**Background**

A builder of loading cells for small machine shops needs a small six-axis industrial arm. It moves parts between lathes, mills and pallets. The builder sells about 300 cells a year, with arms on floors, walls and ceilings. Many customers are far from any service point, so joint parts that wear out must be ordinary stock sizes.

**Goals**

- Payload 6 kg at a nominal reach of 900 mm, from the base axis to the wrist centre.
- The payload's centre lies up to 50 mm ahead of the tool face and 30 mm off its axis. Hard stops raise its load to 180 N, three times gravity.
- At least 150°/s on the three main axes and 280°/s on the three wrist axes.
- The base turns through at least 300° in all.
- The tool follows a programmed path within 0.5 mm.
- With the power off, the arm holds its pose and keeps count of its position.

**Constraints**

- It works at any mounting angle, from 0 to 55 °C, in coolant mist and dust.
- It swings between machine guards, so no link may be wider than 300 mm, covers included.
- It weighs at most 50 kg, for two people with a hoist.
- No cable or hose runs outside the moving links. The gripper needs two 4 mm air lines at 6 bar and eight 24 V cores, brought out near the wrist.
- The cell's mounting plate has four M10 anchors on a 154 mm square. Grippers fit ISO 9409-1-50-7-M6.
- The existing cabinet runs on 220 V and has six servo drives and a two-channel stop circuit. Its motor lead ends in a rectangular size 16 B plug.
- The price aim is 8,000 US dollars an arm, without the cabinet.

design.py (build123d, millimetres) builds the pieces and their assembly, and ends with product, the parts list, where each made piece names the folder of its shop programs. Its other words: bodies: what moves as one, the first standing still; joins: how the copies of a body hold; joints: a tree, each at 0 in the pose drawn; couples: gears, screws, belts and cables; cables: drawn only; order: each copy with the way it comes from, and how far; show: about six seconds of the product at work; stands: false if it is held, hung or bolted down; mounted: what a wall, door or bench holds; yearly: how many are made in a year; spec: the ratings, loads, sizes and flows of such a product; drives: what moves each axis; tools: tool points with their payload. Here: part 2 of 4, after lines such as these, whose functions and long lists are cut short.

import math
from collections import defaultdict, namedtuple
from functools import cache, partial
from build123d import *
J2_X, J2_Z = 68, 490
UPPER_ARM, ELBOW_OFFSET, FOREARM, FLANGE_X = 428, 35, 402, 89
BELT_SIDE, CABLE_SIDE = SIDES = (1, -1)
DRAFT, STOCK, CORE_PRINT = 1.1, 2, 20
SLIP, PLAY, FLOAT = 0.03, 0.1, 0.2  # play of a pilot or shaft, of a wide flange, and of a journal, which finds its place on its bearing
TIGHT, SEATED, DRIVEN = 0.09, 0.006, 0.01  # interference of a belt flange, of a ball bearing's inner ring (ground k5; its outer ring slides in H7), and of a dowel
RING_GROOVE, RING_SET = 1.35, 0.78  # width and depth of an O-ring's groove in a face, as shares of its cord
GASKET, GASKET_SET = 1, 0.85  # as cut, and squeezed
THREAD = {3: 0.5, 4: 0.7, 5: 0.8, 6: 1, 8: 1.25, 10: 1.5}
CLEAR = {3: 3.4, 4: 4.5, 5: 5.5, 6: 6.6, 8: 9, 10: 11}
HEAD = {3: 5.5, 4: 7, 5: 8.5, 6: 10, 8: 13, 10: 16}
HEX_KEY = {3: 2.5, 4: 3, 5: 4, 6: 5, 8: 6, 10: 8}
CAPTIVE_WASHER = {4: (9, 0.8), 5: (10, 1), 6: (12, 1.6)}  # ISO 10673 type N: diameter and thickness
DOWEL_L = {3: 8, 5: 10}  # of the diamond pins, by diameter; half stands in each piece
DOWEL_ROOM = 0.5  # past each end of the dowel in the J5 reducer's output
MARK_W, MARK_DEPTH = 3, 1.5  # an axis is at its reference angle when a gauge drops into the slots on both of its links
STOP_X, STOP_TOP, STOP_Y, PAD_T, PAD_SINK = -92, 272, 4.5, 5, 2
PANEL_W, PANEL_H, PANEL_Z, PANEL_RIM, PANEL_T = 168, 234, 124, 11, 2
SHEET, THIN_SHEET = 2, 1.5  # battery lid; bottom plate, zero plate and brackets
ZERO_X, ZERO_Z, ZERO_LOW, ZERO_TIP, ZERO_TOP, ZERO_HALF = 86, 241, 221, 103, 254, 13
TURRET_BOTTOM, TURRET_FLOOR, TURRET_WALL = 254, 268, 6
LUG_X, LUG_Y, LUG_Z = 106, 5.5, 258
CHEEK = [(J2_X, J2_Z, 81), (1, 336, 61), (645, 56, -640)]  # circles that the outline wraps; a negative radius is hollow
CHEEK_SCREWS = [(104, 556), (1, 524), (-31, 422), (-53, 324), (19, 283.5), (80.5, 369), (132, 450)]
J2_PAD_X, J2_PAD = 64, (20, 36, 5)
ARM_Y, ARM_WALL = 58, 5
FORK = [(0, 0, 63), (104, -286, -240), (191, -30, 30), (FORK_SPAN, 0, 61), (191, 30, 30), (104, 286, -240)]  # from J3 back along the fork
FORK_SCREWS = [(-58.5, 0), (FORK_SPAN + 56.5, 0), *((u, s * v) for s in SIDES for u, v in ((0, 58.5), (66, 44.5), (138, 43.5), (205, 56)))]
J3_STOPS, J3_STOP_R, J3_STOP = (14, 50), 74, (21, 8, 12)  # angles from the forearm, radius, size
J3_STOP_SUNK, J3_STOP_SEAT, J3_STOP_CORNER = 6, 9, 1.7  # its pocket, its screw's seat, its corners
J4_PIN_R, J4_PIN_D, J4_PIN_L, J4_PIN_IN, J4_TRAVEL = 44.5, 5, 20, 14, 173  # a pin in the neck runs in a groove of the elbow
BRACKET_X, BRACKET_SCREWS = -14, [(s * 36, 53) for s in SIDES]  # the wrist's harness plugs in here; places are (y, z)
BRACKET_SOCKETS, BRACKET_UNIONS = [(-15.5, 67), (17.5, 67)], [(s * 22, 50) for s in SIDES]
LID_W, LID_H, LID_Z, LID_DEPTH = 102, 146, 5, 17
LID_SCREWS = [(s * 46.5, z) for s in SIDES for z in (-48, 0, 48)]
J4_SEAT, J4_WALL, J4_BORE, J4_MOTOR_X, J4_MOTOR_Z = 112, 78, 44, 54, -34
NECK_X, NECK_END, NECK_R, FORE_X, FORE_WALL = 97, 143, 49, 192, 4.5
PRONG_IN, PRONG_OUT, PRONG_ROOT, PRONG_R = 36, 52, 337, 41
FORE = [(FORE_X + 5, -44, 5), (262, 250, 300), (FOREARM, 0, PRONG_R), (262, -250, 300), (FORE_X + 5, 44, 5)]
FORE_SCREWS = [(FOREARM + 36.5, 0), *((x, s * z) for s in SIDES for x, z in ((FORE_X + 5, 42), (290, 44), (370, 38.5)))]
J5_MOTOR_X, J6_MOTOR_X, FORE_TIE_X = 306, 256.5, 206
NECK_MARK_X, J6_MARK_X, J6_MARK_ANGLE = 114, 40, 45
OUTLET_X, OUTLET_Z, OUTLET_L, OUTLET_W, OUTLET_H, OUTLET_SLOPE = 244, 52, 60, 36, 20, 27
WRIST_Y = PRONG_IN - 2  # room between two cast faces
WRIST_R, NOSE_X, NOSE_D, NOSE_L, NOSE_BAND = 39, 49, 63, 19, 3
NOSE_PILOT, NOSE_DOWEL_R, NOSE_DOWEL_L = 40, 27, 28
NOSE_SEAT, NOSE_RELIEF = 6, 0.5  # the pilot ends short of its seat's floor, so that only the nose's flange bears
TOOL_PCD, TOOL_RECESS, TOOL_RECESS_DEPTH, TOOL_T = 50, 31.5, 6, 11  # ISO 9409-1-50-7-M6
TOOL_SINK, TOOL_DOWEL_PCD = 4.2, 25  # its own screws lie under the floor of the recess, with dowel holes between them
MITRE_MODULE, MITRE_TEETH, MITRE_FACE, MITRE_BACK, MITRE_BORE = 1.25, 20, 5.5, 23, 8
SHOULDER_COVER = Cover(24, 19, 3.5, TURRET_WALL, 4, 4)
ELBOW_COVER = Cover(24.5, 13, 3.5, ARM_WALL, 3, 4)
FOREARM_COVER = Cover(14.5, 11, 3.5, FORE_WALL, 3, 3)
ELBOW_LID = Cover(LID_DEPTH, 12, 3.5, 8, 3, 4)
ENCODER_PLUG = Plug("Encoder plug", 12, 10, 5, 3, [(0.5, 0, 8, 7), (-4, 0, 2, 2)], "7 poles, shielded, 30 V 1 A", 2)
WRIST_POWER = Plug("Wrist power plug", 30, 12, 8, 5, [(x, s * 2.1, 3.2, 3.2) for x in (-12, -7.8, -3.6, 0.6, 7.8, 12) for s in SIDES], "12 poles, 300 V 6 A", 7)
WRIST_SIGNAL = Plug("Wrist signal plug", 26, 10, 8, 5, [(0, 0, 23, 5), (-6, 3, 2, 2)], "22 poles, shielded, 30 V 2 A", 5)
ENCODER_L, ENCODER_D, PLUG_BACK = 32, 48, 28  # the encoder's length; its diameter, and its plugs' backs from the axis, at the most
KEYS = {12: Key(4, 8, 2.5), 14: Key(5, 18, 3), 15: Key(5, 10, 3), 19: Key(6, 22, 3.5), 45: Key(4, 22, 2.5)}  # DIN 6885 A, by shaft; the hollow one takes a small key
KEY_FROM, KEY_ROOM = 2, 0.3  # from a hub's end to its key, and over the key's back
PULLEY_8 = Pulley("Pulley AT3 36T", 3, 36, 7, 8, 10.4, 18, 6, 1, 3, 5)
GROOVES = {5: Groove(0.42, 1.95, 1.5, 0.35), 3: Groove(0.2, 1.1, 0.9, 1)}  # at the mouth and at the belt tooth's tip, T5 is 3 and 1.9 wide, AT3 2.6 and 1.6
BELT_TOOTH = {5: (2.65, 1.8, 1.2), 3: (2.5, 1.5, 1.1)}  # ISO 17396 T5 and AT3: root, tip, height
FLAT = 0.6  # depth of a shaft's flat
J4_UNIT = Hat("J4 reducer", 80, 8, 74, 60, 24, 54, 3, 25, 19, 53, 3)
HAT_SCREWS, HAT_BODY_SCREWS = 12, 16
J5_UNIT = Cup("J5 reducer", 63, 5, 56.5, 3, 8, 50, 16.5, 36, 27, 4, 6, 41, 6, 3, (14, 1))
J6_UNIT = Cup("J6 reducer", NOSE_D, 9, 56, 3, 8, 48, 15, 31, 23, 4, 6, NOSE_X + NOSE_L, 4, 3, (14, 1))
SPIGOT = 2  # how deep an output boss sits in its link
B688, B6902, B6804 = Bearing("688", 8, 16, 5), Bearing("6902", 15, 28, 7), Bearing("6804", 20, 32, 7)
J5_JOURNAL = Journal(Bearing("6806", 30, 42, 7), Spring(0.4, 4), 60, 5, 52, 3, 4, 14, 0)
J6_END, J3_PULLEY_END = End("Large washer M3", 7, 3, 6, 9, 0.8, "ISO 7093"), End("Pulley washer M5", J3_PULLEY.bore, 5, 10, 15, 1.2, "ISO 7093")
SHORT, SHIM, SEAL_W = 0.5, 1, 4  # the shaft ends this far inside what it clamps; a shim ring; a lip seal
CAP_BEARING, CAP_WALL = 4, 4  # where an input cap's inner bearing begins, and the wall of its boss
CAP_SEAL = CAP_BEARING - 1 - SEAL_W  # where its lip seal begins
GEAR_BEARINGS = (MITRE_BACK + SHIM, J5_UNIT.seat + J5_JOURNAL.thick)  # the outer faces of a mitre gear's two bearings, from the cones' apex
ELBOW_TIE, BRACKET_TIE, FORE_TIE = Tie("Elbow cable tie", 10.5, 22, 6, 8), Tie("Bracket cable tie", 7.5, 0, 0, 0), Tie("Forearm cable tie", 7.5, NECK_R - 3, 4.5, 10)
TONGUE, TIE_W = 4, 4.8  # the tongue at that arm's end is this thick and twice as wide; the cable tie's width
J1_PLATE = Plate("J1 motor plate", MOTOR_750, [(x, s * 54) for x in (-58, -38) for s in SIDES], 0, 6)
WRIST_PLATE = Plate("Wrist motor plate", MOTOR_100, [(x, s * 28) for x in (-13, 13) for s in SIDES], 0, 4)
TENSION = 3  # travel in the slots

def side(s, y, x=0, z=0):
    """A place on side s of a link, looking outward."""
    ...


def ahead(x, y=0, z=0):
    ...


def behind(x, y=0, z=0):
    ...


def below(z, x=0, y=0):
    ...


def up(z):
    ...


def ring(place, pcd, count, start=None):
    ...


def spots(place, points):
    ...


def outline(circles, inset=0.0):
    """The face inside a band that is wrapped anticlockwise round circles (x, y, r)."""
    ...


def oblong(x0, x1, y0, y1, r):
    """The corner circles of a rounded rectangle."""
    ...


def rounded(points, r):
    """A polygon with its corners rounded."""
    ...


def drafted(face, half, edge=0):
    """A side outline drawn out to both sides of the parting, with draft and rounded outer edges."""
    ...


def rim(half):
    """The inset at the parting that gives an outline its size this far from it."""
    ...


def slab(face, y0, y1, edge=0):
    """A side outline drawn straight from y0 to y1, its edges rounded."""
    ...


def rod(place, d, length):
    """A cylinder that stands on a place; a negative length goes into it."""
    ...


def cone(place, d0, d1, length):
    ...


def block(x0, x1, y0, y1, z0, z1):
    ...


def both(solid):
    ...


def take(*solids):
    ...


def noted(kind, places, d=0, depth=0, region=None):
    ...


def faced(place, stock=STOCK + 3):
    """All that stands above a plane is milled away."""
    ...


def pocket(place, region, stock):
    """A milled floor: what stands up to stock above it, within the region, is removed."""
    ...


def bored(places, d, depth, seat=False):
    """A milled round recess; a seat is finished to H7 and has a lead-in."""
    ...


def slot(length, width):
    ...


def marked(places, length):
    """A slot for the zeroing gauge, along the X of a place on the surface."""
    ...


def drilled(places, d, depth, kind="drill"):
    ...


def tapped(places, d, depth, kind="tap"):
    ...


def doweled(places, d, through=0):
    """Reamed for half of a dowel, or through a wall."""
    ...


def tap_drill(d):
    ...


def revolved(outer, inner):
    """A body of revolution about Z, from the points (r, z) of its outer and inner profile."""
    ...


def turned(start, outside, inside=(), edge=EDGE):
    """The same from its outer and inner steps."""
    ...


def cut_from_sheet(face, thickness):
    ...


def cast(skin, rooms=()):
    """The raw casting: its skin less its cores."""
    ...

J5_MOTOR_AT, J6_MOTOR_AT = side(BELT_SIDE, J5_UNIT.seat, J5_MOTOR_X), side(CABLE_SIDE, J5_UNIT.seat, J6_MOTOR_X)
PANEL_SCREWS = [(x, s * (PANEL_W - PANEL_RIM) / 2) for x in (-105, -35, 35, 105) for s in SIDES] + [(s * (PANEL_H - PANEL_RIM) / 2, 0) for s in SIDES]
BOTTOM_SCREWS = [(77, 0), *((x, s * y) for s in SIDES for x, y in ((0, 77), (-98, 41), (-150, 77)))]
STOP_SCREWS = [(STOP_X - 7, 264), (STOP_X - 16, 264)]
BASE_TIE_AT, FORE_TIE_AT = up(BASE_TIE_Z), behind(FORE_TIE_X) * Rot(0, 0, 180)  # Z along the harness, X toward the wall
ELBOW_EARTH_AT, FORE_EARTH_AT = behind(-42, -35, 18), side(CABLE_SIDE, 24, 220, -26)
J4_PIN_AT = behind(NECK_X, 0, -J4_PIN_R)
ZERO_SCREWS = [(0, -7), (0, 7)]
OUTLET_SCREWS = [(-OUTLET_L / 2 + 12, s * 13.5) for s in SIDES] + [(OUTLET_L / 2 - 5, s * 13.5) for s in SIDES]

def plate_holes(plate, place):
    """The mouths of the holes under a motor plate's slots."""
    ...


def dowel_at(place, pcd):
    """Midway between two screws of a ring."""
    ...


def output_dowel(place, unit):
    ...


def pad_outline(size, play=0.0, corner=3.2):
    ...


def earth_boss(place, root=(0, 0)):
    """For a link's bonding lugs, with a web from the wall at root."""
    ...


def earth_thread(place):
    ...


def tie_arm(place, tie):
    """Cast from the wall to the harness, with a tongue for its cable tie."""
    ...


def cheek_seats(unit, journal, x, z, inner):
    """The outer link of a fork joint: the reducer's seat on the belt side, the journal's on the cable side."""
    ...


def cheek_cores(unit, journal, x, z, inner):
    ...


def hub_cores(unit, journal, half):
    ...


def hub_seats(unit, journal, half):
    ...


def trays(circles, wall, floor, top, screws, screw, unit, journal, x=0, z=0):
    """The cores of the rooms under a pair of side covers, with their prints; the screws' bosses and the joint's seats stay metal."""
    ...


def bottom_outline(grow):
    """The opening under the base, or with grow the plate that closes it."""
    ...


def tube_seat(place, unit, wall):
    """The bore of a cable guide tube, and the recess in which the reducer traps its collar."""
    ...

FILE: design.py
# ================================================================ forearm
def neck_section(x, corners, middles, size):
    """Eight arcs round the forearm's axis, through the (y, z) of one quadrant."""
    (a, b), (flank, corner, top) = corners, middles
    way = [(a[0], -a[1]), flank, a, corner, b, top]
    way += [(-b[0], b[1]), (-corner[0], corner[1])]
    way += [(-y, -z) for y, z in way]
    points = [Vector(x, size * y, size * z) for y, z in way]
    return Wire([Edge.make_three_point_arc(points[k], points[k + 1], points[(k + 2) % 16]) for k in range(0, 16, 2)])


def make_forearm():
    polar, wall = lambda a: (NECK_R * math.cos(math.radians(a)), NECK_R * math.sin(math.radians(a))), FORE_WALL + 0.3
    round_at = lambda x, inset=0: neck_section(x, (polar(30), polar(60)), (polar(0), polar(45), polar(90)), 1 - inset / NECK_R)
    square_at = lambda x, inset=0: neck_section(x, ((51, 40), (43, 46)), ((51.8, 0), (48.3, 44.3), (0, 48.5)), 1 - inset / NECK_R)
    tray_shape = [(FORE_X + 17, -41.2, 8), *FORE[1:4], (FORE_X + 17, 41.2, 8)]
    with BuildPart() as skin:
        add(drafted(outline(FORE, rim(PRONG_OUT)), PRONG_OUT + STOCK))
        add(Solid.make_loft([round_at(NECK_X - STOCK - 2), round_at(NECK_END), square_at(FORE_X - 7), square_at(FORE_X + 3)], ruled=True)
            & drafted(Pos(300, 0) * Face.make_rect(2 * (300 - NECK_X + STOCK + 1), 200), 60))
        add(drafted(outline(oblong(OUTLET_X - OUTLET_L / 2 - 1, OUTLET_X + OUTLET_L / 2 + 1, 46, OUTLET_Z + STOCK, 1)), OUTLET_W / 2 + 1))
    gap = drafted(outline(oblong(PRONG_ROOT, FOREARM + 62, -66, 66, 6)), PRONG_IN)
    strips = [block(J6_MOTOR_X - 21, PRONG_ROOT - 2, 31, J5_UNIT.seat + STOCK, *sorted((s * 22, s * 34))) for s in SIDES]
    with BuildPart() as room:
        add(slab(outline(tray_shape, FORE_WALL - 0.3), -PRONG_IN, PRONG_IN, 2) & block(0, PRONG_ROOT - FORE_WALL - 0.5, -60, 60, -60, 60))
        add(Solid.make_loft([round_at(J4_SEAT + 10, wall), round_at(NECK_END, wall), square_at(FORE_X - 7, wall)], ruled=True))
        add([rod(ahead(FORE_X - 8), 2 * (NECK_R - wall) - 2, 23), rod(ahead(J4_SEAT - 5), J4_UNIT.bore - 6, 20)])
        add(trays(tray_shape, FORE_WALL, PRONG_IN + 4, PRONG_OUT, FORE_SCREWS, FOREARM_COVER.screw - 0.25, J5_UNIT, J5_JOURNAL, FOREARM))
        add(slab(outline(oblong(FORE_X + 18, J5_MOTOR_X + 23, -22.5, 22.5, 4)), -PRONG_IN - 6, PRONG_IN + 6))
        take(*(half for strip in strips for half in both(strip)))
        # windows to the cable tie from both sides, and to the plugs of the J5 and the J6 motor
        add(slab(outline(oblong(FORE_X + 14, J6_MOTOR_X - 21.5, -36, 36, 4)), -PRONG_IN - 6, PRONG_IN + 6))
        add(slab(outline(oblong(J5_MOTOR_X - 22, J5_MOTOR_X + 23, 10, 36, 4)), -PRONG_OUT, 0))
        add(slab(outline(oblong(FORE_X + 18, J6_MOTOR_X + 22, -36, -10, 4)), 0, PRONG_OUT))
        take(*tie_arm(FORE_TIE_AT, FORE_TIE), earth_boss(FORE_EARTH_AT, (0, -20)))
        add(cheek_cores(J5_UNIT, J5_JOURNAL, FOREARM, 0, PRONG_IN))
        add(rod(ahead(J4_SEAT - STOCK), J4_UNIT.od - 2 * STOCK - 1, NECK_X - CORE_PRINT - J4_SEAT))
    with BuildPart() as forearm:
        cast(skin.part, [room.part, gap])
        faced(behind(NECK_X))
        bored(behind(NECK_X), J4_UNIT.od, J4_SEAT - NECK_X, seat=True)
        tube_seat(behind(J4_SEAT), J4_UNIT, 11)
        tapped(ring(behind(J4_SEAT), J4_UNIT.pcd, HAT_SCREWS), J4_UNIT.screw, 11)
        doweled(dowel_at(behind(J4_SEAT), J4_UNIT.pcd), J4_UNIT.dowel)
        for s in SIDES:
            faced(side(s, PRONG_OUT))
            tapped([side(s, PRONG_OUT, *p) for p in FORE_SCREWS], FOREARM_COVER.screw, 7.5)
        cheek_seats(J5_UNIT, J5_JOURNAL, FOREARM, 0, PRONG_IN)
        for motor in (J5_MOTOR_AT, J6_MOTOR_AT):
            pocket(motor, outline(oblong(-27, 27, -38, 38, 6.5)), STOCK + 1)
            tapped(plate_holes(WRIST_PLATE, motor), WRIST_PLATE.screw, 11.5)
        faced(up(OUTLET_Z))
        pocket(Pos(OUTLET_X, 0, OUTLET_Z - 9), outline(oblong(-15, 19, -12, 12, 6.5)), 9)
        tapped(spots(Pos(OUTLET_X, 0, OUTLET_Z), OUTLET_SCREWS), 3, 8)
        drilled(J4_PIN_AT, J4_PIN_D - DRIVEN, J4_PIN_IN + 1, "ream")
        earth_thread(FORE_EARTH_AT)
        marked([Pos(NECK_MARK_X, 0, NECK_R)], 12)  # J4
        marked([Pos(FOREARM, -PRONG_IN - 3, PRONG_R) * Rot(0, 0, 90)], 12)  # J5
    return forearm.part


# ================================================================ wrist body
def make_wrist():
    with BuildPart() as skin:
        add(drafted(Face(Wire.make_circle(WRIST_R + 0.7)), WRIST_Y, 2))
        add(rod(ahead(0), NOSE_D + 1, NOSE_X + STOCK + 2) & drafted(Face.make_rect(2 * (NOSE_X + STOCK + 1), 200), 40))
        add(Solid.make_loft([ahead(x) * Wire(Edge.make_ellipse(high, NOSE_D / 2)) for x, high in ((12, 37), (24, 33.6), (38, NOSE_D / 2 + 0.1))]))  # blends the barrel into the nose
        take(cone(side(BELT_SIDE, J5_UNIT.seat - J5_UNIT.length + SPIGOT + STOCK), J5_UNIT.pilot - 3, J5_UNIT.pilot - 2, 10))
    with BuildPart() as room:
        add(hub_cores(J5_UNIT, J5_JOURNAL, WRIST_Y)[1])
        add(slab(Face(Wire.make_circle(WRIST_R - 4.5)), 11 - WRIST_Y, J5_UNIT.seat - J5_UNIT.length - J5_UNIT.web - STOCK, 3))
        add(rod(ahead(0), NOSE_D - 9, NOSE_X - 11) & block(0, NOSE_X, 11.5 - WRIST_Y, 16, -40, 40))
        add(rod(ahead(NOSE_X - 12), NOSE_PILOT - 2 * STOCK - 1, CORE_PRINT + 12))
    with BuildPart() as wrist:
        cast(skin.part, [room.part])
        hub_seats(J5_UNIT, J5_JOURNAL, WRIST_Y)
        faced(ahead(NOSE_X))
        bored(ahead(NOSE_X), NOSE_PILOT, NOSE_SEAT, seat=True)
        tapped(ring(ahead(NOSE_X), J6_UNIT.pcd, J6_UNIT.screws), J6_UNIT.screw, 8.5)
        drilled(ahead(NOSE_X, 0, NOSE_DOWEL_R), J6_UNIT.dowel, NOSE_DOWEL_L - NOSE_L - DOWEL_L[J6_UNIT.dowel] / 2 + 1, "ream")
        marked([Pos(0, 4 - WRIST_Y, WRIST_R) * Rot(0, 0, 90)], 12)  # J5
        marked([Rot(-J6_MARK_ANGLE, 0, 0) * Pos(J6_MARK_X, 0, (NOSE_D + 1) / 2)], 9)  # J6
    return wrist.part


# ================================================================ covers and their gaskets
def dome(circles, cover, inset, low):
    """The bevelled body of a cover, or with its wall as inset the room inside it."""
    slope = cover.bevel / (cover.depth - 2)
    lean, top = inset * math.hypot(1, slope), cover.depth - inset
    levels = [(low, 0 if not inset else cover.rim), (2, 0.2)] if not inset else [(low, max(lean, cover.rim) - 0.3), (2 + max(cover.rim - lean, 0) / slope, max(lean, cover.rim))]
    levels.append((top, lean + slope * (top - 2)))
    solid = Solid.make_loft([up(z) * outline(circles, i).outer_wire() for z, i in levels], ruled=True)
    return solid.fillet(6 - inset, solid.edges().group_by(Axis.Z)[-1])


def finish_cover(skin, hollow, cover, screws):
    """Bosses inside the bevel, the faced rim, and sunk screws."""
    room = hollow - [cone(Pos(*p, -STOCK - 2), HEAD[cover.screw] + 4, HEAD[cover.screw] + 6, cover.depth + 6) for p in screws]
    cast(skin, [max(room.solids(), key=lambda s: s.volume)])
    faced(below(0))
    bored(spots(up(cover.depth), screws), HEAD[cover.screw] + 1, cover.depth - cover.seat)
    drilled(spots(up(cover.seat), screws), CLEAR[cover.screw], cover.seat + 0.1)


def plain_cover(circles, cover, screws):
    with BuildPart() as shell:
        finish_cover(dome(circles, cover, 0, -1.5), dome(circles, cover, cover.wall, -2.5), cover, screws)
    return shell.part


def cheek_of(s):
    """A cheek's outline and screws as seen from outside, about the J2 axis."""
    return [(x - J2_X, s * (J2_Z - z), r) for x, z, r in CHEEK][::-s], [(x - J2_X, s * (J2_Z - z)) for x, z in CHEEK_SCREWS]


def make_shoulder_cover_left():
    circles, screws = cheek_of(BELT_SIDE)
    return plain_cover(circles, SHOULDER_COVER, screws)


def make_shoulder_cover_right():
    circles, screws = cheek_of(CABLE_SIDE)
    return plain_cover(circles, SHOULDER_COVER, screws)


def make_elbow_cover():
    return plain_cover(FORK, ELBOW_COVER, FORK_SCREWS)


LID = oblong(-LID_W / 2, LID_W / 2, -LID_H / 2, LID_H / 2, 20)


def make_elbow_lid():
    return plain_cover(LID, ELBOW_LID, LID_SCREWS)


def make_forearm_cover():
    c, ledge, scoop_x, scoop_r = FOREARM_COVER, 5, 150, 65
    long = [(FORE_X - 30, -29.3, 19), *FORE[1:4], (FORE_X - 30, 29.3, 19)]
    scoop = lambda grow, z: cone(Pos(scoop_x, 0, z), 2 * (scoop_r + grow), 2 * (scoop_r + grow + 24), 20)
    with BuildPart() as skin:
        add(dome(long, c, 0, -1.5))
        take(scoop(0, ledge))
        extrude(up(-1.5) * outline(oblong(FORE_X, 500, -52, 52, 1)), 30, taper=2, mode=Mode.INTERSECT)
    with BuildPart() as shell:
        finish_cover(skin.part, dome(long, c, c.wall, -2.5) - scoop(-4, -3), c, FORE_SCREWS)
    return shell.part


def gasket(outer, inner, screws, screw):
    with BuildSketch() as shape:
        add(outer)
        add(inner, mode=Mode.SUBTRACT)
        with Locations(*screws):
            Circle(screw + 0.7)
            Circle(CLEAR[screw] / 2, mode=Mode.SUBTRACT)
    with BuildPart() as sheet:
        cut_from_sheet(shape.sketch.face(), GASKET)
    return sheet.part


def make_shoulder_gasket():
    circles, screws = cheek_of(CABLE_SIDE)
    return gasket(outline(circles, 0.3), outline(circles, TURRET_WALL), screws, SHOULDER_COVER.screw)


def make_elbow_gasket():
    return gasket(outline(FORK, 0.3), outline(FORK, ARM_WALL), FORK_SCREWS, ELBOW_COVER.screw)


def make_forearm_gasket():
    return gasket(outline(FORE, 0.2), outline([(FORE_X + 17, -41.2, 8), *FORE[1:4], (FORE_X + 17, 41.2, 8)], FORE_WALL), FORE_SCREWS, FOREARM_COVER.screw)


def make_outlet_gasket():
    return gasket(outline(oblong(-OUTLET_L / 2, OUTLET_L / 2, -OUTLET_W / 2, OUTLET_W / 2, 3), 0.3), outline(oblong(-15, 19, -12.5, 12.5, 6.5)), OUTLET_SCREWS, 3)


def make_lid_gasket():
    return gasket(outline(LID, 0.3), outline(LID, ELBOW_LID.rim), LID_SCREWS, ELBOW_LID.screw)


PANEL = oblong(-PANEL_H / 2, PANEL_H / 2, -PANEL_W / 2, PANEL_W / 2, 4)


def make_panel_gasket():
    return gasket(outline(PANEL, 0.3), outline(oblong(PANEL_RIM - PANEL_H / 2, PANEL_H / 2 - PANEL_RIM, PANEL_RIM - PANEL_W / 2, PANEL_W / 2 - PANEL_RIM, 4)), PANEL_SCREWS, 4)


# ================================================================ belt drives
def pitch_r(p):
    return p.teeth * p.pitch / math.tau


def tip_r(p):
    return pitch_r(p) - GROOVES[p.pitch].cord


def root_r(p):
    return tip_r(p) - GROOVES[p.pitch].depth


def tooth_shift(p):
    return root_r(p) / GROOVES[p.pitch].module + 1.25 - p.teeth / 2


def spigot_d(p):
    return math.floor(2 * root_r(p) - 1.5)


def teeth_from(p):
    return 1 + p.hub_l + p.rim


def pulley_length(p):
    return teeth_from(p) + p.width + p.rim


def half_tooth(r, module, teeth, shift=0.0):
    """Half the angle that an involute tooth of 20 degrees takes up at radius r."""
    involute, pressure = lambda a: math.tan(a) - a, math.radians(20)
    return (math.pi / 2 + 2 * shift * math.tan(pressure)) / teeth + involute(pressure) - involute(math.acos(min(module * teeth / 2 * math.cos(pressure) / r, 1)))


def set_screw_places(hub, z):
    return [Rot(0, 0, a) * ahead(hub / 2, 0, z) for a in (0, 90)]


def hobbed(p, start):
    g = GROOVES[p.pitch]
    radii = [root_r(p) + k * (tip_r(p) + 0.2 - root_r(p)) / 3 for k in range(4)]
    flank = [(r, math.pi / p.teeth - half_tooth(r, g.module, p.teeth, tooth_shift(p)) + g.backlash / g.module / p.teeth) for r in radii]
    groove = Face(Wire.make_polygon([(r * math.cos(a), s * r * math.sin(a), start) for s in SIDES for r, a in flank[::s]]))
    noted("hob", up(start), region=p)
    take(*(Rot(0, 0, k * 360 / p.teeth) * Solid.extrude(groove, (0, 0, p.width)) for k in range(p.teeth)))


def key_back(d):
    """How far from a shaft's axis the back of its key lies, or its flat."""
    return d / 2 + KEYS[d].width - KEYS[d].sunk if d in KEYS else d / 2 - FLAT


def broached(d, length):
    half = KEYS[d].width / 2
    noted("keyway", Pos(), d, length)
    take(block(0, key_back(d) + KEY_ROOM, -half, half, 0, length))


def key_shape(d):
    """A parallel key where it lies in its shaft, from z = 0 upward."""
    r, length = KEYS[d].width / 2, KEYS[d].length
    with BuildPart() as key:
        extrude(ahead(key_back(d)) * outline([(r, 0, r), (length - r, 0, r)]), 2 * r, dir=(-1, 0, 0))
    return key.part


def driving_cut(d, z0, z1):
    """What a bought shaft lacks under its pulley: a keyway, or a flat."""
    return up(z0 + KEY_FROM) * key_shape(d) if d in KEYS else block(key_back(d), d, -d, d, z0, z1)

def pulley(p):
    with BuildPart() as wheel:
        turned(0, [(p.nose, 1), (p.hub, 1 + p.hub_l), (spigot_d(p), teeth_from(p)), (2 * tip_r(p), teeth_from(p) + p.width, "sharp"), (spigot_d(p), pulley_length(p))], [(p.bore, pulley_length(p))], 0.3)
        hobbed(p, teeth_from(p))
        if p.bore in KEYS:
            broached(p.bore, pulley_length(p))
        tapped(set_screw_places(p.hub, 1 + p.hub_l / 2), p.screw, (p.hub - p.bore) / 2 + 2 * THREAD[p.screw])
    return wheel.part


def input_pulley(cap):
    p = cap.pulley
    bore = [(cap.bearing.od + 2 * CAP_WALL + 2, p.cup)] * bool(p.cup) + [(p.bore, p.width - p.sink)] + [(cap.pulley_end.washer + 2, p.width)] * bool(p.sink)
    with BuildPart() as wheel:
        turned(0, [(2 * tip_r(p), p.width, "sharp")], bore, 0.3)
        hobbed(p, 0)
        broached(p.bore, p.width)
    return wheel.part


def belt_flange(p):
    """Pressed onto a pulley's spigot, its bevel toward the belt."""
    outer, inner = round(tip_r(p) + 1.8 * p.rim), (spigot_d(p) - TIGHT) / 2
    with BuildPart() as flange:
        revolved([(outer, 0), (outer, p.rim - 0.5), (outer - 1.5, p.rim)], [(inner, 0), (inner, p.rim - 0.3), (inner + 0.3, p.rim)])
    return flange.part


def belt_width(p):
    return p.width - (2 if p.width > 12 else 1)


def belt(p, driven, span):
    """A toothed belt from a motor's pulley to the driven one; its teeth are left off where it lies on them."""
    wheels, (root, tip, height) = [(0, 0, tip_r(p)), (span, 0, tip_r(driven))], BELT_TOOTH[p.pitch]
    free = range(math.ceil(tip_r(p) * 0.7 / p.pitch), math.floor((span - tip_r(driven) * 0.7) / p.pitch) + 1)
    spread = math.degrees(math.asin((tip_r(driven) - tip_r(p)) / span))
    tooth = Face(Wire.make_polygon([(-tip / 2, -height), (tip / 2, -height), (root / 2, 0), (0, 0.5), (-root / 2, 0)]))
    with BuildPart() as band:
        with BuildSketch(Plane.XY.offset(teeth_from(p) + (p.width - belt_width(p)) / 2)):
            add(outline(wheels, -0.34 * p.pitch))
            add(outline(wheels), mode=Mode.SUBTRACT)
            add([Rot(0, 0, s * spread) * Pos(k * p.pitch, s * tip_r(p)) * Rot(0, 0, 90 - s * 90) * tooth for k in free for s in SIDES])
        extrude(amount=belt_width(p))
    return band.part


def convex(points):
    """The corners of the convex hull of points, anticlockwise."""
    def half(row):
        kept = []
        for p in row:
            while len(kept) > 1 and (kept[-1][0] - kept[-2][0]) * (p[1] - kept[-2][1]) - (kept[-1][1] - kept[-2][1]) * (p[0] - kept[-2][0]) < 0.01:
                kept.pop()
            kept.append(p)
        return kept[:-1]
    return half(sorted(points)) + half(sorted(points)[::-1])


def motor_plate(plate):
    m, margin = plate.motor, HEAD[plate.screw] / 2 + 2.5
    slide = Vector(TENSION / 2, 0).rotate(Axis.Z, plate.angle)
    points = [(x + s * slide.X, y + s * slide.Y) for x, y in plate.slots for s in SIDES]
    points += [(p.position.X, p.position.Y) for p in ring(Pos(), m.pcd + 2 * (1.15 * m.screw - margin), 4) + ring(Pos(), m.pilot + 2 * (m.plate - margin), 4, 0)]
    with BuildSketch() as shape:
        add(outline([(x, y, margin) for x, y in convex(points)]))
        Circle(m.pilot / 2 + 0.2, mode=Mode.SUBTRACT)
        if plate is J1_PLATE:
            add(outline(oblong(-m.frame, -m.frame / 2 - 8, -m.frame / 2, m.frame / 2, 10)), mode=Mode.SUBTRACT)
        with Locations(*plate.slots):
            SlotCenterToCenter(TENSION, CLEAR[plate.screw], rotation=plate.angle, mode=Mode.SUBTRACT)
    with BuildPart() as sheet:
        cut_from_sheet(shape.sketch.face(), m.plate)
        tapped(ring(up(m.plate), m.pcd, 4), m.screw, m.plate + 2 * THREAD[m.screw])
    return sheet.part


def flat(d, z0, z1):
    """The flat on a shaft that a set screw or a D-shaped bore bears on."""
    pocket(ahead(d / 2 - FLAT, 0, (z0 + z1) / 2), outline(oblong((z0 - z1) / 2, (z1 - z0) / 2, -d / 2 - 4, d / 2 + 4, 3.2)), FLAT + 0.2)


def d_bore(d, z0, z1):
    return rod(up(z0), d, z1 - z0) - block(d / 2 - FLAT + SLIP, d, -d, d, z0, z1)


# ================================================================ servo motors, bought
def motor_section(m, r, scalloped=True):
    with BuildSketch() as shape:
        RectangleRounded(m.frame, m.frame, r)
        if scalloped:
            add([p * outline([(0, 0, HEAD[m.screw] / 2 + 0.7), (m.frame / 2, 0, HEAD[m.screw] / 2 + 0.7)]) for p in ring(Pos(), m.pcd, 4)], mode=Mode.SUBTRACT)
    return shape.sketch.face()


def motor_stations(m):
    """Where the stator ends and the brake begins, and where the encoder begins."""
    encoder = ENCODER_L - m.length
    return encoder + m.frame * 0.3, encoder


def stator(m):
    end, corner = motor_stations(m)[0], m.frame / 5 - 4
    with BuildPart() as case:
        extrude(motor_section(m, corner, False), -m.flange)
        extrude(up(-m.flange) * motor_section(m, corner), end + m.flange)
        add(rod(Pos(), m.pilot, 2.5))
        take(rod(up(3), m.shaft + 0.06, end - 4), rod(up(-m.flange - 2), m.frame / 2 + 1, end + m.flange + 6))
        take(*(rod(p, CLEAR[m.screw], -m.flange) for p in ring(Pos(), m.pcd, m.screws, 45)))
    return case.part


def brake(m):
    start, end = motor_stations(m)
    with BuildPart() as case:
        extrude(up(start) * motor_section(m, m.frame / 5 - 4), end - start)
        take(rod(up(start), m.shaft + 1, end - start))
    return case.part


def socket_places(m):
    """The power and the encoder plug, each with the place of its back, looking outward."""
    return [(plug, ahead(min(m.frame / 2, PLUG_BACK), s * (plug.wide + 1) / 2, motor_stations(m)[1] - 2 - plug.long / 2)) for s, plug in zip(SIDES, (m.plug, ENCODER_PLUG))]


def plug_block(plug, z0, z1):
    return block(-plug.long / 2, plug.long / 2, -plug.wide / 2, plug.wide / 2, z0, z1)


def plug_nose(plug, play=0.0):
    """What enters the socket."""
    return [Pos(x, y) * block(-a / 2 - play, a / 2 + play, -b / 2 - play, b / 2 + play, -plug.high - plug.deep - play, -plug.high) for x, y, a, b in plug.towers]


def socket_for(plug, place, length):
    """Adds a plug's socket, with the catch for its latch, to the piece that is being built."""
    add([place * plug_block(plug, -plug.high - length, -plug.high), place * Pos(plug.long / 2, 0, -plug.high) * block(0, 0.4, -2, 2, -1.5, 0)])
    take(*(place * tower for tower in plug_nose(plug, 0.05)))


def encoder(m):
    start, step = motor_stations(m)[1], min(m.frame / 2, PLUG_BACK) - m.plug.high - 3
    with BuildPart() as case:
        add(rod(up(start), min(m.frame - 2, ENCODER_D), -ENCODER_L) & block(-m.frame, step, -m.frame, m.frame, -m.length, 0))
        take(rod(up(start), m.shaft + 1, -10))
        for plug, place in socket_places(m):
            socket_for(plug, place, m.plug.high + m.plug.deep + 1 - plug.high)
    return case.part


def latching_plug(plug):
    latch = [(0, 2), (1.2, 2), (1.2, -plug.high - 2.8), (0.5, -plug.high - 2.8), (0.05, -plug.high - 1.9), (0.05, -plug.high - 1.55), (0.5, -plug.high - 1.55), (0.5, 1), (0, 1)]
    with BuildPart() as body:
        add([plug_block(plug, -plug.high, 0), *plug_nose(plug), *(Pos(plug.long / 2, 0) * s for s in (block(-1, 0, -2, 2, 0, 2), slab(Face(Wire.make_polygon(latch)), -2, 2)))])
    return body.part


def rotor(m):
    end, encoder_at = motor_stations(m)
    with BuildPart() as shaft:
        turned(encoder_at - 8, [(m.shaft, end + 4.1), (m.frame / 2, -m.flange - 2.1), (m.shaft, m.pulley_at), (m.shaft - SLIP, m.shaft_l)])
        take(driving_cut(m.shaft, m.pulley_at, m.shaft_l))
    return shaft.part


# ================================================================ strain-wave reducers, bought
def dowel_hole(place, u, sliding=False):
    half = DOWEL_L[u.dowel] / 2
    return rod(place, u.dowel, -half - DOWEL_ROOM) if sliding else rod(place, u.dowel - DRIVEN, -half)


def ring_groove(face, bore, cord):
    return rod(face, bore + 2 * RING_GROOVE * cord, -RING_SET * cord) - rod(face, bore, -cord)


def hat_dowels(u):
    """Where the dowels stand in the circular spline and in the output."""
    return dowel_at(up(u.length), u.body_pcd), dowel_at(below(0), u.pcd)


def cup_dowels(u):
    return dowel_at(below(0), u.pcd), output_dowel(below(-u.length), u)


def hat_sizes(u):
    """The flexspline's diameter, the input shaft's, and where the input cover ends."""
    return round(0.83 * u.body_pcd), u.shaft + 4, u.length + u.od // 16


def hat_spline(u):
    cup, shaft, cover = hat_sizes(u)
    with BuildPart() as ring_gear:
        turned(u.flange + 0.1, [(u.body - SLIP, u.length), (0.7 * u.body, cover)], [(cup + 0.1, u.length - 1.9), (shaft + 0.1, cover)])
        take(*(rod(p, u.screw, -2 * u.screw - 2) for p in ring(up(u.length), u.body_pcd, HAT_BODY_SCREWS)), dowel_hole(hat_dowels(u)[0], u))
    return ring_gear.part


def hat_output(u):
    cup, shaft, _ = hat_sizes(u)
    with BuildPart() as output:
        turned(0, [(u.od - PLAY, u.flange), (cup, u.length - 2)], [(u.bore, 2.5), (shaft + 0.1, u.flange - 1), (cup - 2, u.length - 2)])
        take(*(rod(p, CLEAR[u.screw], u.flange) for p in ring(Pos(), u.pcd, HAT_SCREWS)), dowel_hole(hat_dowels(u)[1], u))
    return output.part


def hat_input(u, p):
    cup, shaft, _ = hat_sizes(u)
    with BuildPart() as generator:
        turned(2.6, [(shaft, 0.65 * u.length), (cup - 2.1, u.length - 2), (shaft, u.end - pulley_length(p)), (u.shaft - SLIP, u.end)], [(u.bore, u.end)])
        take(driving_cut(u.shaft, u.end - pulley_length(p), u.end))
    return generator.part


def cup_sizes(u):
    """Diameters of the flexspline and the output bearing; heights of that bearing and of the wave generator."""
    return round(0.72 * u.pilot), u.boss + round(0.1 * u.pilot), -0.74 * u.length, -0.5 * u.length, -0.36 * u.length


def cup_spline(u, cap):
    cup, race, race_from, race_to, wave = cup_sizes(u)
    mouth = [(cup + 0.1, u.flange - 3.5), (cap.pilot, u.flange)] if cap else [(cup + 0.1, 0.1), (12.1, u.flange)]
    with BuildPart() as housing:
        turned(SPIGOT + 1 - u.length, [(u.pilot - SLIP, 0), (u.od, u.flange)], [(u.boss + 0.1, race_from - 0.1), (race + 0.1, race_to + 0.1), (cup + 4, wave), *mouth])
        take(*(rod(p, CLEAR[u.screw], u.flange) for p in ring(Pos(), u.pcd, u.screws)), dowel_hole(cup_dowels(u)[0], u))
        if cap:
            take(ring_groove(up(u.flange), *cap.o_ring))
    return housing.part


def cup_output(u):
    cup, race, race_from, race_to, _ = cup_sizes(u)
    with BuildPart() as output:
        turned(-u.length, [(u.boss - SLIP, race_from), (race, race_to), (cup, 0)], [(u.out_pcd // 3, race_to), (cup - 2, 0)])
        take(*(rod(p, u.out_screw, -0.45 * u.length) for p in ring(below(-u.length), u.out_pcd, u.out_screws)), dowel_hole(cup_dowels(u)[1], u, sliding=u is J5_UNIT))
        take(ring_groove(below(-u.length), *u.out_ring))
    return output.part


def cup_input(u, cap):
    cup, *_, wave = cup_sizes(u)
    with BuildPart() as generator:
        if cap:
            turned(wave, [(cup - 2.1, -2)])
            take(d_bore(cap.end.shaft, wave, -2))
        else:
            turned(wave, [(cup - 2.1, 0), (12, u.flange), (PULLEY_8.bore - SLIP, u.flange + 15)])
            take(driving_cut(PULLEY_8.bore, u.flange, u.flange + 15))
    return generator.part


J6_OUT, J6_RING_SEAT, J6_CENTRE, J6_O_RING = 8, 4, 11, (45.5, 1.5)  # the J6 reducer: output face, screw seats, centring bore, seal


def j6_spline():
    u, bore = J6_UNIT, J6_O_RING[0]
    with BuildPart() as housing:
        turned(-u.length, [(u.pilot - SLIP, -6), (bore, -4), (u.pilot - SLIP, 0), (u.od, 7), (u.od - 2, u.flange)], [(37, -8), (40.1, 5), (u.boss + 0.1, u.flange)], 0.2)
        for p in ring(Pos(), u.pcd, u.screws):
            take(rod(p, CLEAR[u.screw], u.flange), rod(p * up(J6_RING_SEAT), HEAD[u.screw] + 0.3, u.flange))
        take(*(rod(p * ahead(0), 3, -2) for p in ring(up(3.5), u.od + 0.2, u.screws, 0)))  # grease holes
        take(dowel_hole(below(0, NOSE_DOWEL_R), u))
    return housing.part


def j6_output():
    u = J6_UNIT
    with BuildPart() as output:
        turned(-u.length, [(36.9, 0), (40, 4.9), (u.boss, J6_OUT)], [(35, -1), (J6_CENTRE, J6_OUT)])
        take(*(rod(p, u.out_screw, -J6_OUT) for p in ring(up(J6_OUT), u.out_pcd, u.out_screws)), dowel_hole(dowel_at(up(J6_OUT), TOOL_DOWEL_PCD), u))
        take(ring_groove(up(J6_OUT), *u.out_ring))
    return output.part


def j6_input():
    with BuildPart() as generator:
        turned(-J6_UNIT.length, [(34.9, -8)])
        take(d_bore(J6_END.shaft, -J6_UNIT.length, -8))
    return generator.part


# ================================================================ shafts, caps and journals
def twin_seats(b, z0, z1):
    return [(b.od, z0 + b.width), (b.od - 2.5, z1 - b.width), (b.od, z1)]


def spacer(b, collar, z0, z1):
    """Between the inner rings of two bearings, as long as the shoulder between their outer rings."""
    with BuildPart() as sleeve:
        turned(z0 + b.width, [(collar, z1 - b.width, "sharp")], [(b.bore + PLAY, z1 - b.width, "sharp")])
    return sleeve.part


def input_cap(u, cap):
    boss, face = cap.bearing.od + 2 * CAP_WALL, u.flange + cap.thick
    with BuildPart() as lid:
        turned(CAP_SEAL, [(boss, u.flange - 3), (cap.pilot - SLIP, u.flange), (u.od, face), (boss, cap.top)], twin_seats(cap.bearing, CAP_BEARING, cap.top))
        drilled(ring(up(face), u.pcd, u.screws), CLEAR[u.screw], cap.thick + 0.3)
    return lid.part


def pulley_seat(cap):
    """The two faces between which an input pulley is clamped."""
    return cap.top + SHIM, cap.top + SHIM + cap.pulley.width - cap.pulley.cup - cap.pulley.sink


def input_shaft(u, cap):
    """From the inside: wave generator, the seal's land, collar, two bearings, pulley."""
    wave, d, end = cup_sizes(u)[-1], cap.pulley.bore, pulley_seat(cap)[1]
    key = KEYS[d]
    with BuildPart() as shaft:
        turned(wave + SHORT, [(cap.end.shaft - SLIP, -2), (cap.land, CAP_BEARING - 0.5), (cap.collar + 1, CAP_BEARING, "sharp"), (cap.bearing.bore + SEATED, cap.top - 0.3), (d - SLIP, end - SHORT)])
        noted("ground", Pos(), cap.land)
        flat(cap.end.shaft, wave - 4, -2)
        pocket(ahead(d / 2 - key.sunk), outline([(z, 0, key.width / 2) for z in (end - PLAY - key.length + key.width / 2, end)]), key.sunk)
        tapped(below(wave + SHORT), cap.end.screw, cap.end.length)
        tapped(up(end - SHORT), cap.pulley_end.screw, cap.pulley_end.length)
    return shaft.part


def journal_span(u, j, half):
    """Along a journal from its flange: the two faces of the cheek bearing."""
    return half - 0.5 - j.bearing.width - u.seat, half - 0.5 - u.seat


def journal(u, j, inner, half):
    b, (far, near) = j.bearing, journal_span(u, j, half)
    end = GEAR_BEARINGS[0] - u.seat if j is J5_JOURNAL else far
    with BuildPart() as stub:
        turned(end, [(b.bore + SEATED, near), (b.bore + 3.5, inner - u.seat), (b.od + 2 - FLOAT, 0), (j.flange, j.thick)],
               twin_seats(B688, end, j.thick) if j is J5_JOURNAL else [(j.bore, inner + 4 - u.seat), (b.od - 8, j.thick)], 0.5)
        drilled(ring(up(j.thick), j.pcd, j.screws), CLEAR[j.screw], j.thick + 1)
    return stub.part


def guide_fold(g):
    """Where a bracket's foot ends and its bend begins."""
    return round(g.journal.pcd / 2 * math.cos(math.pi / g.journal.screws) + 8)


def bent_angle(foot, leg, fold, half):
    """Thin sheet, bent up to an inner radius of one thickness: the foot ends at x = fold, the leg begins at x = 0, and the bend reaches to +-half."""
    t, allowance = THIN_SHEET, math.pi / 2 * 1.38 * THIN_SHEET
    strip = Pos(fold + allowance / 2, 0) * Face.make_rect(allowance, 2 * half)
    noted("sheet", Pos(), depth=t, region=(foot + strip + Pos(fold + allowance, 0) * leg).face())
    noted("fold", Pos(fold + allowance / 2, 0), half)
    with BuildPart() as angle:
        extrude(foot, t, dir=(0, 0, 1))
        revolve(ahead(fold, 0, t / 2) * Face.make_rect(t, 2 * half), Axis((fold, 0, 2 * t), (0, -1, 0)), 90)
        extrude(ahead(fold + t, 0, 2 * t) * leg, t, dir=(1, 0, 0))
    return angle.part


def cable_bracket(g):
    """An angle under two of a journal's screws."""
    fold, holes = guide_fold(g), [p.position for p in ring(Pos(), g.journal.pcd, g.journal.screws)]
    half, eye = round(holes[0].Y + 6), g.height - 2 * THIN_SHEET
    with BuildSketch() as foot:
        add(outline(oblong(fold - 14, fold + 5, -half, half, 3)))
        split(bisect_by=Plane.YZ.offset(fold), keep=Keep.BOTTOM)
        with Locations(holes[0], holes[-1]):
            Circle(CLEAR[g.journal.screw] / 2, mode=Mode.SUBTRACT)
    with BuildSketch() as leg:
        add(outline([(-5, 3 - half, 3), (eye - 4, 3 - half, 3), (eye, 0, g.hole / 2 + 3), (eye - 4, half - 3, 3), (-5, half - 3, 3)]))
        split(bisect_by=Plane.YZ)
        with Locations((eye, 0)):
            Circle(g.hole / 2, mode=Mode.SUBTRACT)
    return bent_angle(foot.sketch, leg.sketch, fold, half)


BRACKET_AT = behind(BRACKET_X) * Rot(0, 0, 180)  # X is down


def on_bracket(points):
    return [Pos(-z, -y) * Rot(0, 0, -math.copysign(90, y)) for y, z in points]


def make_connector_bracket():
    """Behind the elbow's lid: two sockets, two air unions, and a tongue that holds the wrist's harness on the J4 axis."""
    fold = -ELBOW_OFFSET - BRACKET_TIE.radius - 2 * THIN_SHEET
    with BuildSketch() as foot:
        add(rounded([(x, s * y) for s in SIDES for x, y in ((fold + 2.5, 28), (-48.5, 30), (-48.5, 41), (-58, 41), (-76, 33))[::s]], 2))
        add(outline(oblong(fold - 5, 0, -14, 14, 2)), mode=Mode.SUBTRACT)
        add(Pos(fold - 3, 0) * Face.make_rect(6, 2 * TONGUE))
        add([p * Face.make_rect(plug.long + 0.2, plug.wide + 0.2) for plug, p in zip((WRIST_POWER, WRIST_SIGNAL), on_bracket(BRACKET_SOCKETS))], mode=Mode.SUBTRACT)
        for points, d in ((BRACKET_SCREWS, CLEAR[4]), (BRACKET_UNIONS, UNION_D + 0.4)):
            with Locations(*on_bracket(points)):
                Circle(d / 2, mode=Mode.SUBTRACT)
    with BuildSketch() as tongue:
        add(outline(oblong(-5, 13, -TONGUE, TONGUE, 2)))
        split(bisect_by=Plane.YZ)
    return bent_angle(foot.sketch, tongue.sketch, fold, TONGUE)


WRIST_SOCKET_OUT, WRIST_SOCKET_L = 5, 12


def wrist_socket(plug):
    """It snaps into the connector bracket, on whose face it stands at z = 0."""
    barb = Face(Wire.make_polygon([(s * (plug.long / 2 + out), -THIN_SHEET - z) for s in SIDES for out, z in ((0.5, 0.05), (0.5, 0.5), (0, 3))[::s]]))
    with BuildPart() as socket:
        add([plug_block(plug._replace(long=plug.long + 2, wide=plug.wide + 2), 0, 1.5), slab(barb, -2, 2)])
        socket_for(plug, up(WRIST_SOCKET_OUT + plug.high), WRIST_SOCKET_L)
    return socket.part


def grommet(g):
    with BuildPart() as ring_seal:
        turned(-1.5, [(g.hole + 3, 0), (g.hole, THIN_SHEET), (g.hole + 3, THIN_SHEET + 1.5)], [(g.bundle, THIN_SHEET + 1.5)])
    return ring_seal.part


def guide_tube(u):
    bore = u.bore - 1
    with BuildPart() as tube:
        turned(-10, [(bore - 0.05, -2), (u.bore + 5.5, 0), (bore - 0.05, u.end + 2)], [(bore - 3 - u.bore // 30, u.end + 2)])
    return tube.part


MITRE_FRONT = 9.5  # from the cones' apex to the gear's small face
MITRE_HUB, MITRE_SCREW_AT = 18, 19


def make_mitre_gear():
    """A bought straight mitre gear, its apex at the origin and its hub toward -Z."""
    r, m = MITRE_MODULE * MITRE_TEETH / 2, MITRE_MODULE
    cone_length, virtual = r * math.sqrt(2), MITRE_TEETH * math.sqrt(2)
    small = 1 - MITRE_FACE / cone_length
    on_back_cone = lambda h, a: Vector((r + h / math.sqrt(2)) * math.cos(a), (r + h / math.sqrt(2)) * math.sin(a), -r + h / math.sqrt(2))
    flank = [(h, (half_tooth(cone_length + h, m, virtual) - 0.06 / cone_length) * math.sqrt(2)) for h in (-1.5 * m, -0.5 * m, 0, 0.5 * m, m)]
    flat_on = lambda h, a: Vector(r + h / math.sqrt(2), on_back_cone(h, a).Y, -r + h / math.sqrt(2))
    section = [flat_on(h, s * a) for s in SIDES for h, a in flank[::s]]
    tooth = Solid.make_loft([Wire.make_polygon([p * k for p in section]) for k in (1, small)], ruled=True)
    root = on_back_cone(-1.25 * m, 0)
    with BuildPart() as gear:
        revolve(Plane.XZ * Face(Wire.make_polygon([(MITRE_BORE / 2, -MITRE_BACK), (MITRE_HUB / 2, -MITRE_BACK), (MITRE_HUB / 2, root.Z - 1.5), (root.X - 0.8, root.Z - 1.5),
                                                   (root.X + 0.1, root.Z - 0.2), (root.X * small + 0.05, root.Z * small - 0.1), (MITRE_BORE / 2, -MITRE_FRONT)])), Axis.Z)
        add([Rot(0, 0, k * 360 / MITRE_TEETH) * tooth for k in range(MITRE_TEETH)])
        take(rod(ahead(MITRE_HUB / 2, 0, -MITRE_SCREW_AT), 3, -MITRE_HUB / 2))
    return gear.part


def make_cross_shaft():
    """On the J5 axis, from the cones' apex outward: mitre gear, two bearings, pulley."""
    low, top = GEAR_BEARINGS
    with BuildPart() as shaft:
        turned(MITRE_FRONT, [(MITRE_BORE - SLIP, low), (B688.bore + SEATED, top), (PULLEY_8.bore - SLIP, top + pulley_length(PULLEY_8))])
        flat(MITRE_BORE, MITRE_SCREW_AT - 3.5, MITRE_SCREW_AT + 3.5)
        flat(PULLEY_8.bore, top + 0.5, top + 7.5)
    return shaft.part


def make_nose_shaft():
    """On the J6 axis, from the cones' apex forward: mitre gear, two bearings, collar, wave generator."""
    wave, (low, top) = J6_UNIT.seat - J6_UNIT.length, GEAR_BEARINGS
    with BuildPart() as shaft:
        turned(MITRE_FRONT, [(MITRE_BORE - SLIP, low), (B688.bore + SEATED, top), (PULLEY_8.nose, wave), (J6_END.shaft - SLIP, wave + 7 - SHORT)])
        flat(MITRE_BORE, MITRE_SCREW_AT - 3.5, MITRE_SCREW_AT + 3.5)
        flat(J6_END.shaft, wave, wave + 11)
        tapped(up(wave + 7 - SHORT), J6_END.screw, J6_END.length)
    return shaft.part


def make_nose():
    u, (back, front) = J6_UNIT, (z - NOSE_X for z in GEAR_BEARINGS)
    with BuildPart() as nose:
        turned(back, [(B688.od + 10, NOSE_RELIEF - NOSE_SEAT), (NOSE_PILOT - SLIP, 0), (NOSE_D + 1, NOSE_BAND), (NOSE_D, NOSE_L)],
               [*twin_seats(B688, back, front), (B688.od + 6, NOSE_L - u.length - 0.5), (u.pilot, NOSE_L)], 0.5)
        drilled(ring(up(NOSE_L), u.pcd, u.screws), CLEAR[u.screw], NOSE_L + 1)
        drilled(Pos(NOSE_DOWEL_R, 0, NOSE_L), u.dowel + FLOAT, NOSE_L + 1)  # the dowel passes freely from the reducer to the wrist body
    return nose.part


TOOL_BACK = J6_UNIT.seat + J6_OUT - FLANGE_X  # the flange's seat on the reducer, from its face


def make_tool_flange():
    u = J6_UNIT
    with BuildPart() as flange:
        turned(TOOL_BACK - 2, [(J6_CENTRE - SLIP, TOOL_BACK), (u.boss - 1, -TOOL_T), (NOSE_D - SLIP, 0)], [(tap_drill(6), -TOOL_RECESS_DEPTH), (TOOL_RECESS, 0)], 0.5)
        floor, web = up(-TOOL_RECESS_DEPTH), -TOOL_BACK - TOOL_RECESS_DEPTH
        tapped(floor, 6, web + 4)  # the reducer's grease port
        bored(ring(floor, u.out_pcd, u.out_screws), HEAD[u.out_screw] + 0.5, TOOL_SINK)
        drilled(ring(floor * up(-TOOL_SINK), u.out_pcd, u.out_screws), CLEAR[u.out_screw], web - TOOL_SINK + 1)
        doweled(ring(floor, TOOL_DOWEL_PCD, u.out_screws, 0), u.dowel, web)
        pin, *threads = ring(Pos(), TOOL_PCD, 8, 0)
        tapped(threads, 6, TOOL_T + 2)
        drilled(pin, 6, TOOL_T + 2, "ream")
        pocket(Pos(NOSE_D / 2 - MARK_DEPTH + 4, 0, -4), slot(8, MARK_W), 4)  # the J6 mark
    return flange.part


# ================================================================ stops, panel and outlet
def sheet_piece(face, thickness, holes=(), taps=()):
    with BuildSketch() as shape:
        add(face)
        for points, d in holes:
            with Locations(*points):
                Circle(d / 2, mode=Mode.SUBTRACT)
    with BuildPart() as sheet:
        cut_from_sheet(shape.sketch.face(), thickness)
        for points, d in taps:
            tapped(spots(up(thickness), points), d, thickness + 2 * THREAD[d])
    return sheet.part


def make_j1_stop_pad():
    """A polyurethane buffer; its screws' heads lie deeper than it gives."""
    with BuildPart() as pad:
        extrude(outline(oblong(STOP_X - 23, STOP_X, -6, 6, 2)), PAD_T, dir=(0, 0, 1), taper=DRAFT)
        head, seat = 2.24 * 3, PAD_T - PAD_SINK
        hole = Face(Wire.make_polygon([(0, 0), (CLEAR[3] / 2, 0), (CLEAR[3] / 2, seat - (head - CLEAR[3]) / 2), (head / 2 + 0.1, seat + 0.1), (head / 2 + 0.2, PAD_T), (0, PAD_T)]))
        take(*(Pos(x, 0) * Solid.revolve(Plane.XZ * hole, 360, Axis.Z) for x, _ in STOP_SCREWS))
    return pad.part


def make_j2_stop_pad():
    return sheet_piece(pad_outline(J2_PAD), J2_PAD[2])


def make_j3_stop_block():
    with BuildPart() as stop:
        cut_from_sheet(pad_outline(J3_STOP, 0, J3_STOP_CORNER), J3_STOP[2])
        bored(up(J3_STOP[2]), HEAD[3] + 0.3, J3_STOP[2] - J3_STOP_SEAT)
        drilled(up(J3_STOP_SEAT), CLEAR[3], J3_STOP_SEAT + 0.3)
    return stop.part


def make_zero_plate():
    """Its slotted pointer reaches out under the turret's lug."""
    fold, tip, half = ZERO_TOP - ZERO_Z - 2 * THIN_SHEET, ZERO_TIP - ZERO_X - 2 * THIN_SHEET, LUG_Y
    with BuildSketch() as foot:
        add([outline(oblong(ZERO_LOW - ZERO_Z, fold - 3, -ZERO_HALF, ZERO_HALF, 2)), Pos(fold - 2, 0) * Face.make_rect(4, 2 * half)])
        with Locations(*ZERO_SCREWS):
            Circle(CLEAR[3] / 2, mode=Mode.SUBTRACT)
    with BuildSketch() as pointer:
        add(outline(oblong(-5, tip, -half, half, 2)))
        split(bisect_by=Plane.YZ)
        add(Pos(tip, 0) * slot(14, MARK_W), mode=Mode.SUBTRACT)
    return bent_angle(foot.sketch, pointer.sketch, fold, half)


def make_bottom_plate():
    return sheet_piece(bottom_outline(9), THIN_SHEET, [(BOTTOM_SCREWS, CLEAR[3])])


# the rear panel, X up and Y across
POWER_AT, SIGNAL_AT, USER_AT, AIR_AT, EARTH_AT = (48, -50), (16, 52), (-18, 52), [(-19, -44), (-19, -62)], (16, 0)
POWER_FLANGE, POWER_WINDOW, POWER_HOLES = (113, 43), (86, 35), [(a * 51.5, b * 16) for a in SIDES for b in SIDES]  # EN 175301-801, size 16 B
BIG_SOCKET, SMALL_SOCKET, UNION_D = (38, 28), (24, 15), 8  # flange and barrel; the air unions' thread
SOCKET_FLANGE, SOCKET_TAIL = 4, 10
BATTERY_AT, BATTERY_WINDOW, BATTERY_LID = (-67, 0), (46, 74), (64, 92)
BOARD, BOARD_T, BOARD_HOLES, STANDOFF = (42, 70), 1.6, [(a * 17, b * 31) for a in SIDES for b in SIDES], 8
BOARD_PLUG, BOARD_R, CELL_X, CELL_END = (12, 0), 2, -4, 26  # the plug, the corners, and the terminals of the AA cell's holder
BATTERY_SCREWS = [(a * 27.5, b * 41) for a in SIDES for b in SIDES]
SOCKETS = [(SIGNAL_AT, BIG_SOCKET), (USER_AT, SMALL_SOCKET)]


def centred(size, r):
    return outline(oblong(-size[0] / 2, size[0] / 2, -size[1] / 2, size[1] / 2, r))


def socket_screws(at, size):
    return [(at[0] + a * (size[0] / 2 - 3.5), at[1] + b * (size[0] / 2 - 3.5)) for a in SIDES for b in SIDES]


def make_panel():
    taps = [(BATTERY_AT[0] + x, y) for x, y in BATTERY_SCREWS]
    holes = [(PANEL_SCREWS, CLEAR[4]), (AIR_AT, UNION_D + 0.4), ([EARTH_AT], CLEAR[5]), ([(POWER_AT[0] + x, POWER_AT[1] + y) for x, y in POWER_HOLES], CLEAR[4])]
    for at, size in SOCKETS:
        holes += [([at], size[1] + 0.5), (socket_screws(at, size), CLEAR[3])]
    return sheet_piece(outline(PANEL) - Pos(*BATTERY_AT) * centred(BATTERY_WINDOW, 3) - Pos(*POWER_AT) * centred(POWER_WINDOW, 3), PANEL_T, holes, [(taps, 3)])


def make_battery_lid():
    return sheet_piece(centred(BATTERY_LID, 4), SHEET, [(BATTERY_SCREWS, CLEAR[3]), (BOARD_HOLES, 4.2)])


def make_battery_gasket():
    return gasket(centred(BATTERY_LID, 4), centred(BATTERY_WINDOW, 3), BATTERY_SCREWS, 3)


LUG_T, LUG_L, NUT_H = 0.8, 17, 4.7


def make_earth_lug():
    with BuildPart() as lug:
        add([rod(Pos(), 10, LUG_T), block(0, LUG_L, -2, 2, 0, LUG_T), rod(ahead(LUG_L - 7, 0, 2.1), 4.2, 7)])
        take(rod(Pos(), 5.3, LUG_T))
    return lug.part


def cable_tie(tie):
    round_both = [(0, 0, tie.radius), *((tie.radius + (TONGUE if tie.reach else THIN_SHEET), s * TONGUE, 0.03) for s in SIDES[::-1])]
    with BuildPart() as band:
        extrude(outline(round_both, -1.2) - outline(round_both), TIE_W / 2, both=True)
        add(block(-tie.radius - 5, -tie.radius - 0.6, -3, 3, -3.5, 3.5))
    return band.part


def make_battery_board():
    return sheet_piece(centred(BOARD, BOARD_R), BOARD_T, [(BOARD_HOLES, 3.2), ([(CELL_X + s * 6, s * 23.25) for s in SIDES], 2.64)])


def panel_socket(size):
    """Its flange lies behind the panel, so that it comes off inward with the harness."""
    side_length, barrel = size
    with BuildPart() as socket:
        extrude(centred((side_length, side_length), 3), SOCKET_FLANGE, dir=(0, 0, -1))
        turned(-SOCKET_TAIL, [(barrel, 7), (barrel - 1.5, 9), (barrel, 12)], [(0, 4), (barrel - 3.5, 12)], 0.2)
        add(block(barrel / 2 - 3, barrel / 2 - 1, -1, 1, 4, 11))  # the plug's key
        take(*(rod(Pos(*p), 3, -SOCKET_FLANGE) for p in socket_screws((0, 0), size)))
    return socket.part


def make_power_socket():
    """A bulkhead housing with its locking lever; the insert unscrews and comes off inward with the harness."""
    length, width = POWER_WINDOW[0] + 7, POWER_FLANGE[1]
    with BuildPart() as socket:
        extrude(centred(POWER_FLANGE, 4), SOCKET_FLANGE, dir=(0, 0, 1))
        extrude(centred((length, width), 5), 28, dir=(0, 0, 1))
        extrude(up(18) * centred(POWER_WINDOW, 3), 10, dir=(0, 0, 1), mode=Mode.SUBTRACT)
        extrude(centred((POWER_WINDOW[0] - 2, POWER_WINDOW[1] - 1), 3), SOCKET_TAIL, dir=(0, 0, -1))
        lever = oblong(-length / 2 - 1.5, length / 2 + 1.5, -4, width / 2 + 14, 4)
        extrude(up(12) * (outline(lever) - outline(lever, 2)), 5, dir=(0, 0, 1))
        take(*(rod(Pos(*p), CLEAR[4], SOCKET_FLANGE) for p in POWER_HOLES), *(rod(p * up(18), 2.5, -8) for p in GridLocations(6, 6, 10, 4).local_locations))
    return socket.part


UNION_TAIL, UNION_NOSE = 9, 14.5


def make_air_union():
    with BuildPart() as union:
        with BuildSketch():
            RegularPolygon(6.3, 6)
        extrude(amount=4)
        turned(-UNION_TAIL, [(UNION_D, 4), (10, 11), (7, 13), (11, UNION_NOSE)], edge=0.2)
        take(rod(up(-UNION_TAIL), 4, UNION_TAIL + 15))
    return union.part


def make_tool_socket():
    with BuildPart() as socket:
        extrude(centred((13, 18), 3), 2)
        turned(-UNION_TAIL, [(UNION_D, 2), (9, 5)], [(0, 2), (6.5, 5)], 0.2)
    return socket.part


OUTLET_SEAT = 2.5
OUTLET_ROOF = Pos(-6, 0, OUTLET_H) * Rot(0, OUTLET_SLOPE, 0)
OUTLET_PORTS = spots(OUTLET_ROOF, [(8, 7.5), (8, -7.5), (23, 0)])  # two air unions and the tool socket

def make_outlet():
    half, slope = OUTLET_L / 2, math.radians(OUTLET_SLOPE)
    ridge = (-6 - 4 * math.tan(slope / 2), OUTLET_H - 4, 4)
    profile = [(11 - half, -30, 11), (ridge[0] + 60 * math.cos(slope), ridge[1] - 60 * math.sin(slope), 4), ridge, (11 - half, OUTLET_H - 11, 11)]
    with BuildPart() as skin:
        add(slab(outline(profile), -OUTLET_W / 2 - 0.3, OUTLET_W / 2 + 0.3, 3))
        extrude(up(-1.5) * centred((OUTLET_L - 0.2, OUTLET_W), 3), 2 * OUTLET_H, taper=DRAFT, mode=Mode.INTERSECT)
    with BuildPart() as room:
        extrude(up(-2.5) * outline(oblong(-13, 19, -12.5, 12.5, 4)), OUTLET_H - 2.5, taper=DRAFT)
        take(OUTLET_ROOF * block(-30, 60, -20, 20, -5, 20))
    with BuildPart() as housing:
        cast(skin.part, [room.part])
        faced(below(0))
        bored(spots(up(OUTLET_H), OUTLET_SCREWS), HEAD[3] + 1, OUTLET_H - OUTLET_SEAT)
        drilled(spots(up(OUTLET_SEAT), OUTLET_SCREWS), CLEAR[3], OUTLET_SEAT + 0.1)
        take(*(rod(p, UNION_D, -UNION_TAIL + 1) for p in noted("port", OUTLET_PORTS, UNION_D, UNION_TAIL - 1)))
    return housing.part


# ================================================================ standard parts
def hex_socket(top, across, depth):
    return up(top - depth) * Solid.extrude(Face(Wire.make_polygon([p.position for p in ring(Pos(), across / math.cos(math.pi / 6), 6)])), (0, 0, depth))


def cap_screw(d, length):
    with BuildPart() as screw:
        turned(-length, [(d, 0), (HEAD[d], d)], edge=0.1 * d)
        take(hex_socket(d, HEX_KEY[d], 0.55 * d))
    return screw.part


def washer_screw(d, length):
    """A cap screw with a captive washer, whose underside lies at z = 0."""
    across, thick = CAPTIVE_WASHER[d]
    with BuildPart() as screw:
        turned(thick - length, [(d, 0), (across, thick, "sharp"), (HEAD[d], thick + d)], edge=0.1 * d)
        take(hex_socket(thick + d, HEX_KEY[d], 0.55 * d))
    return screw.part
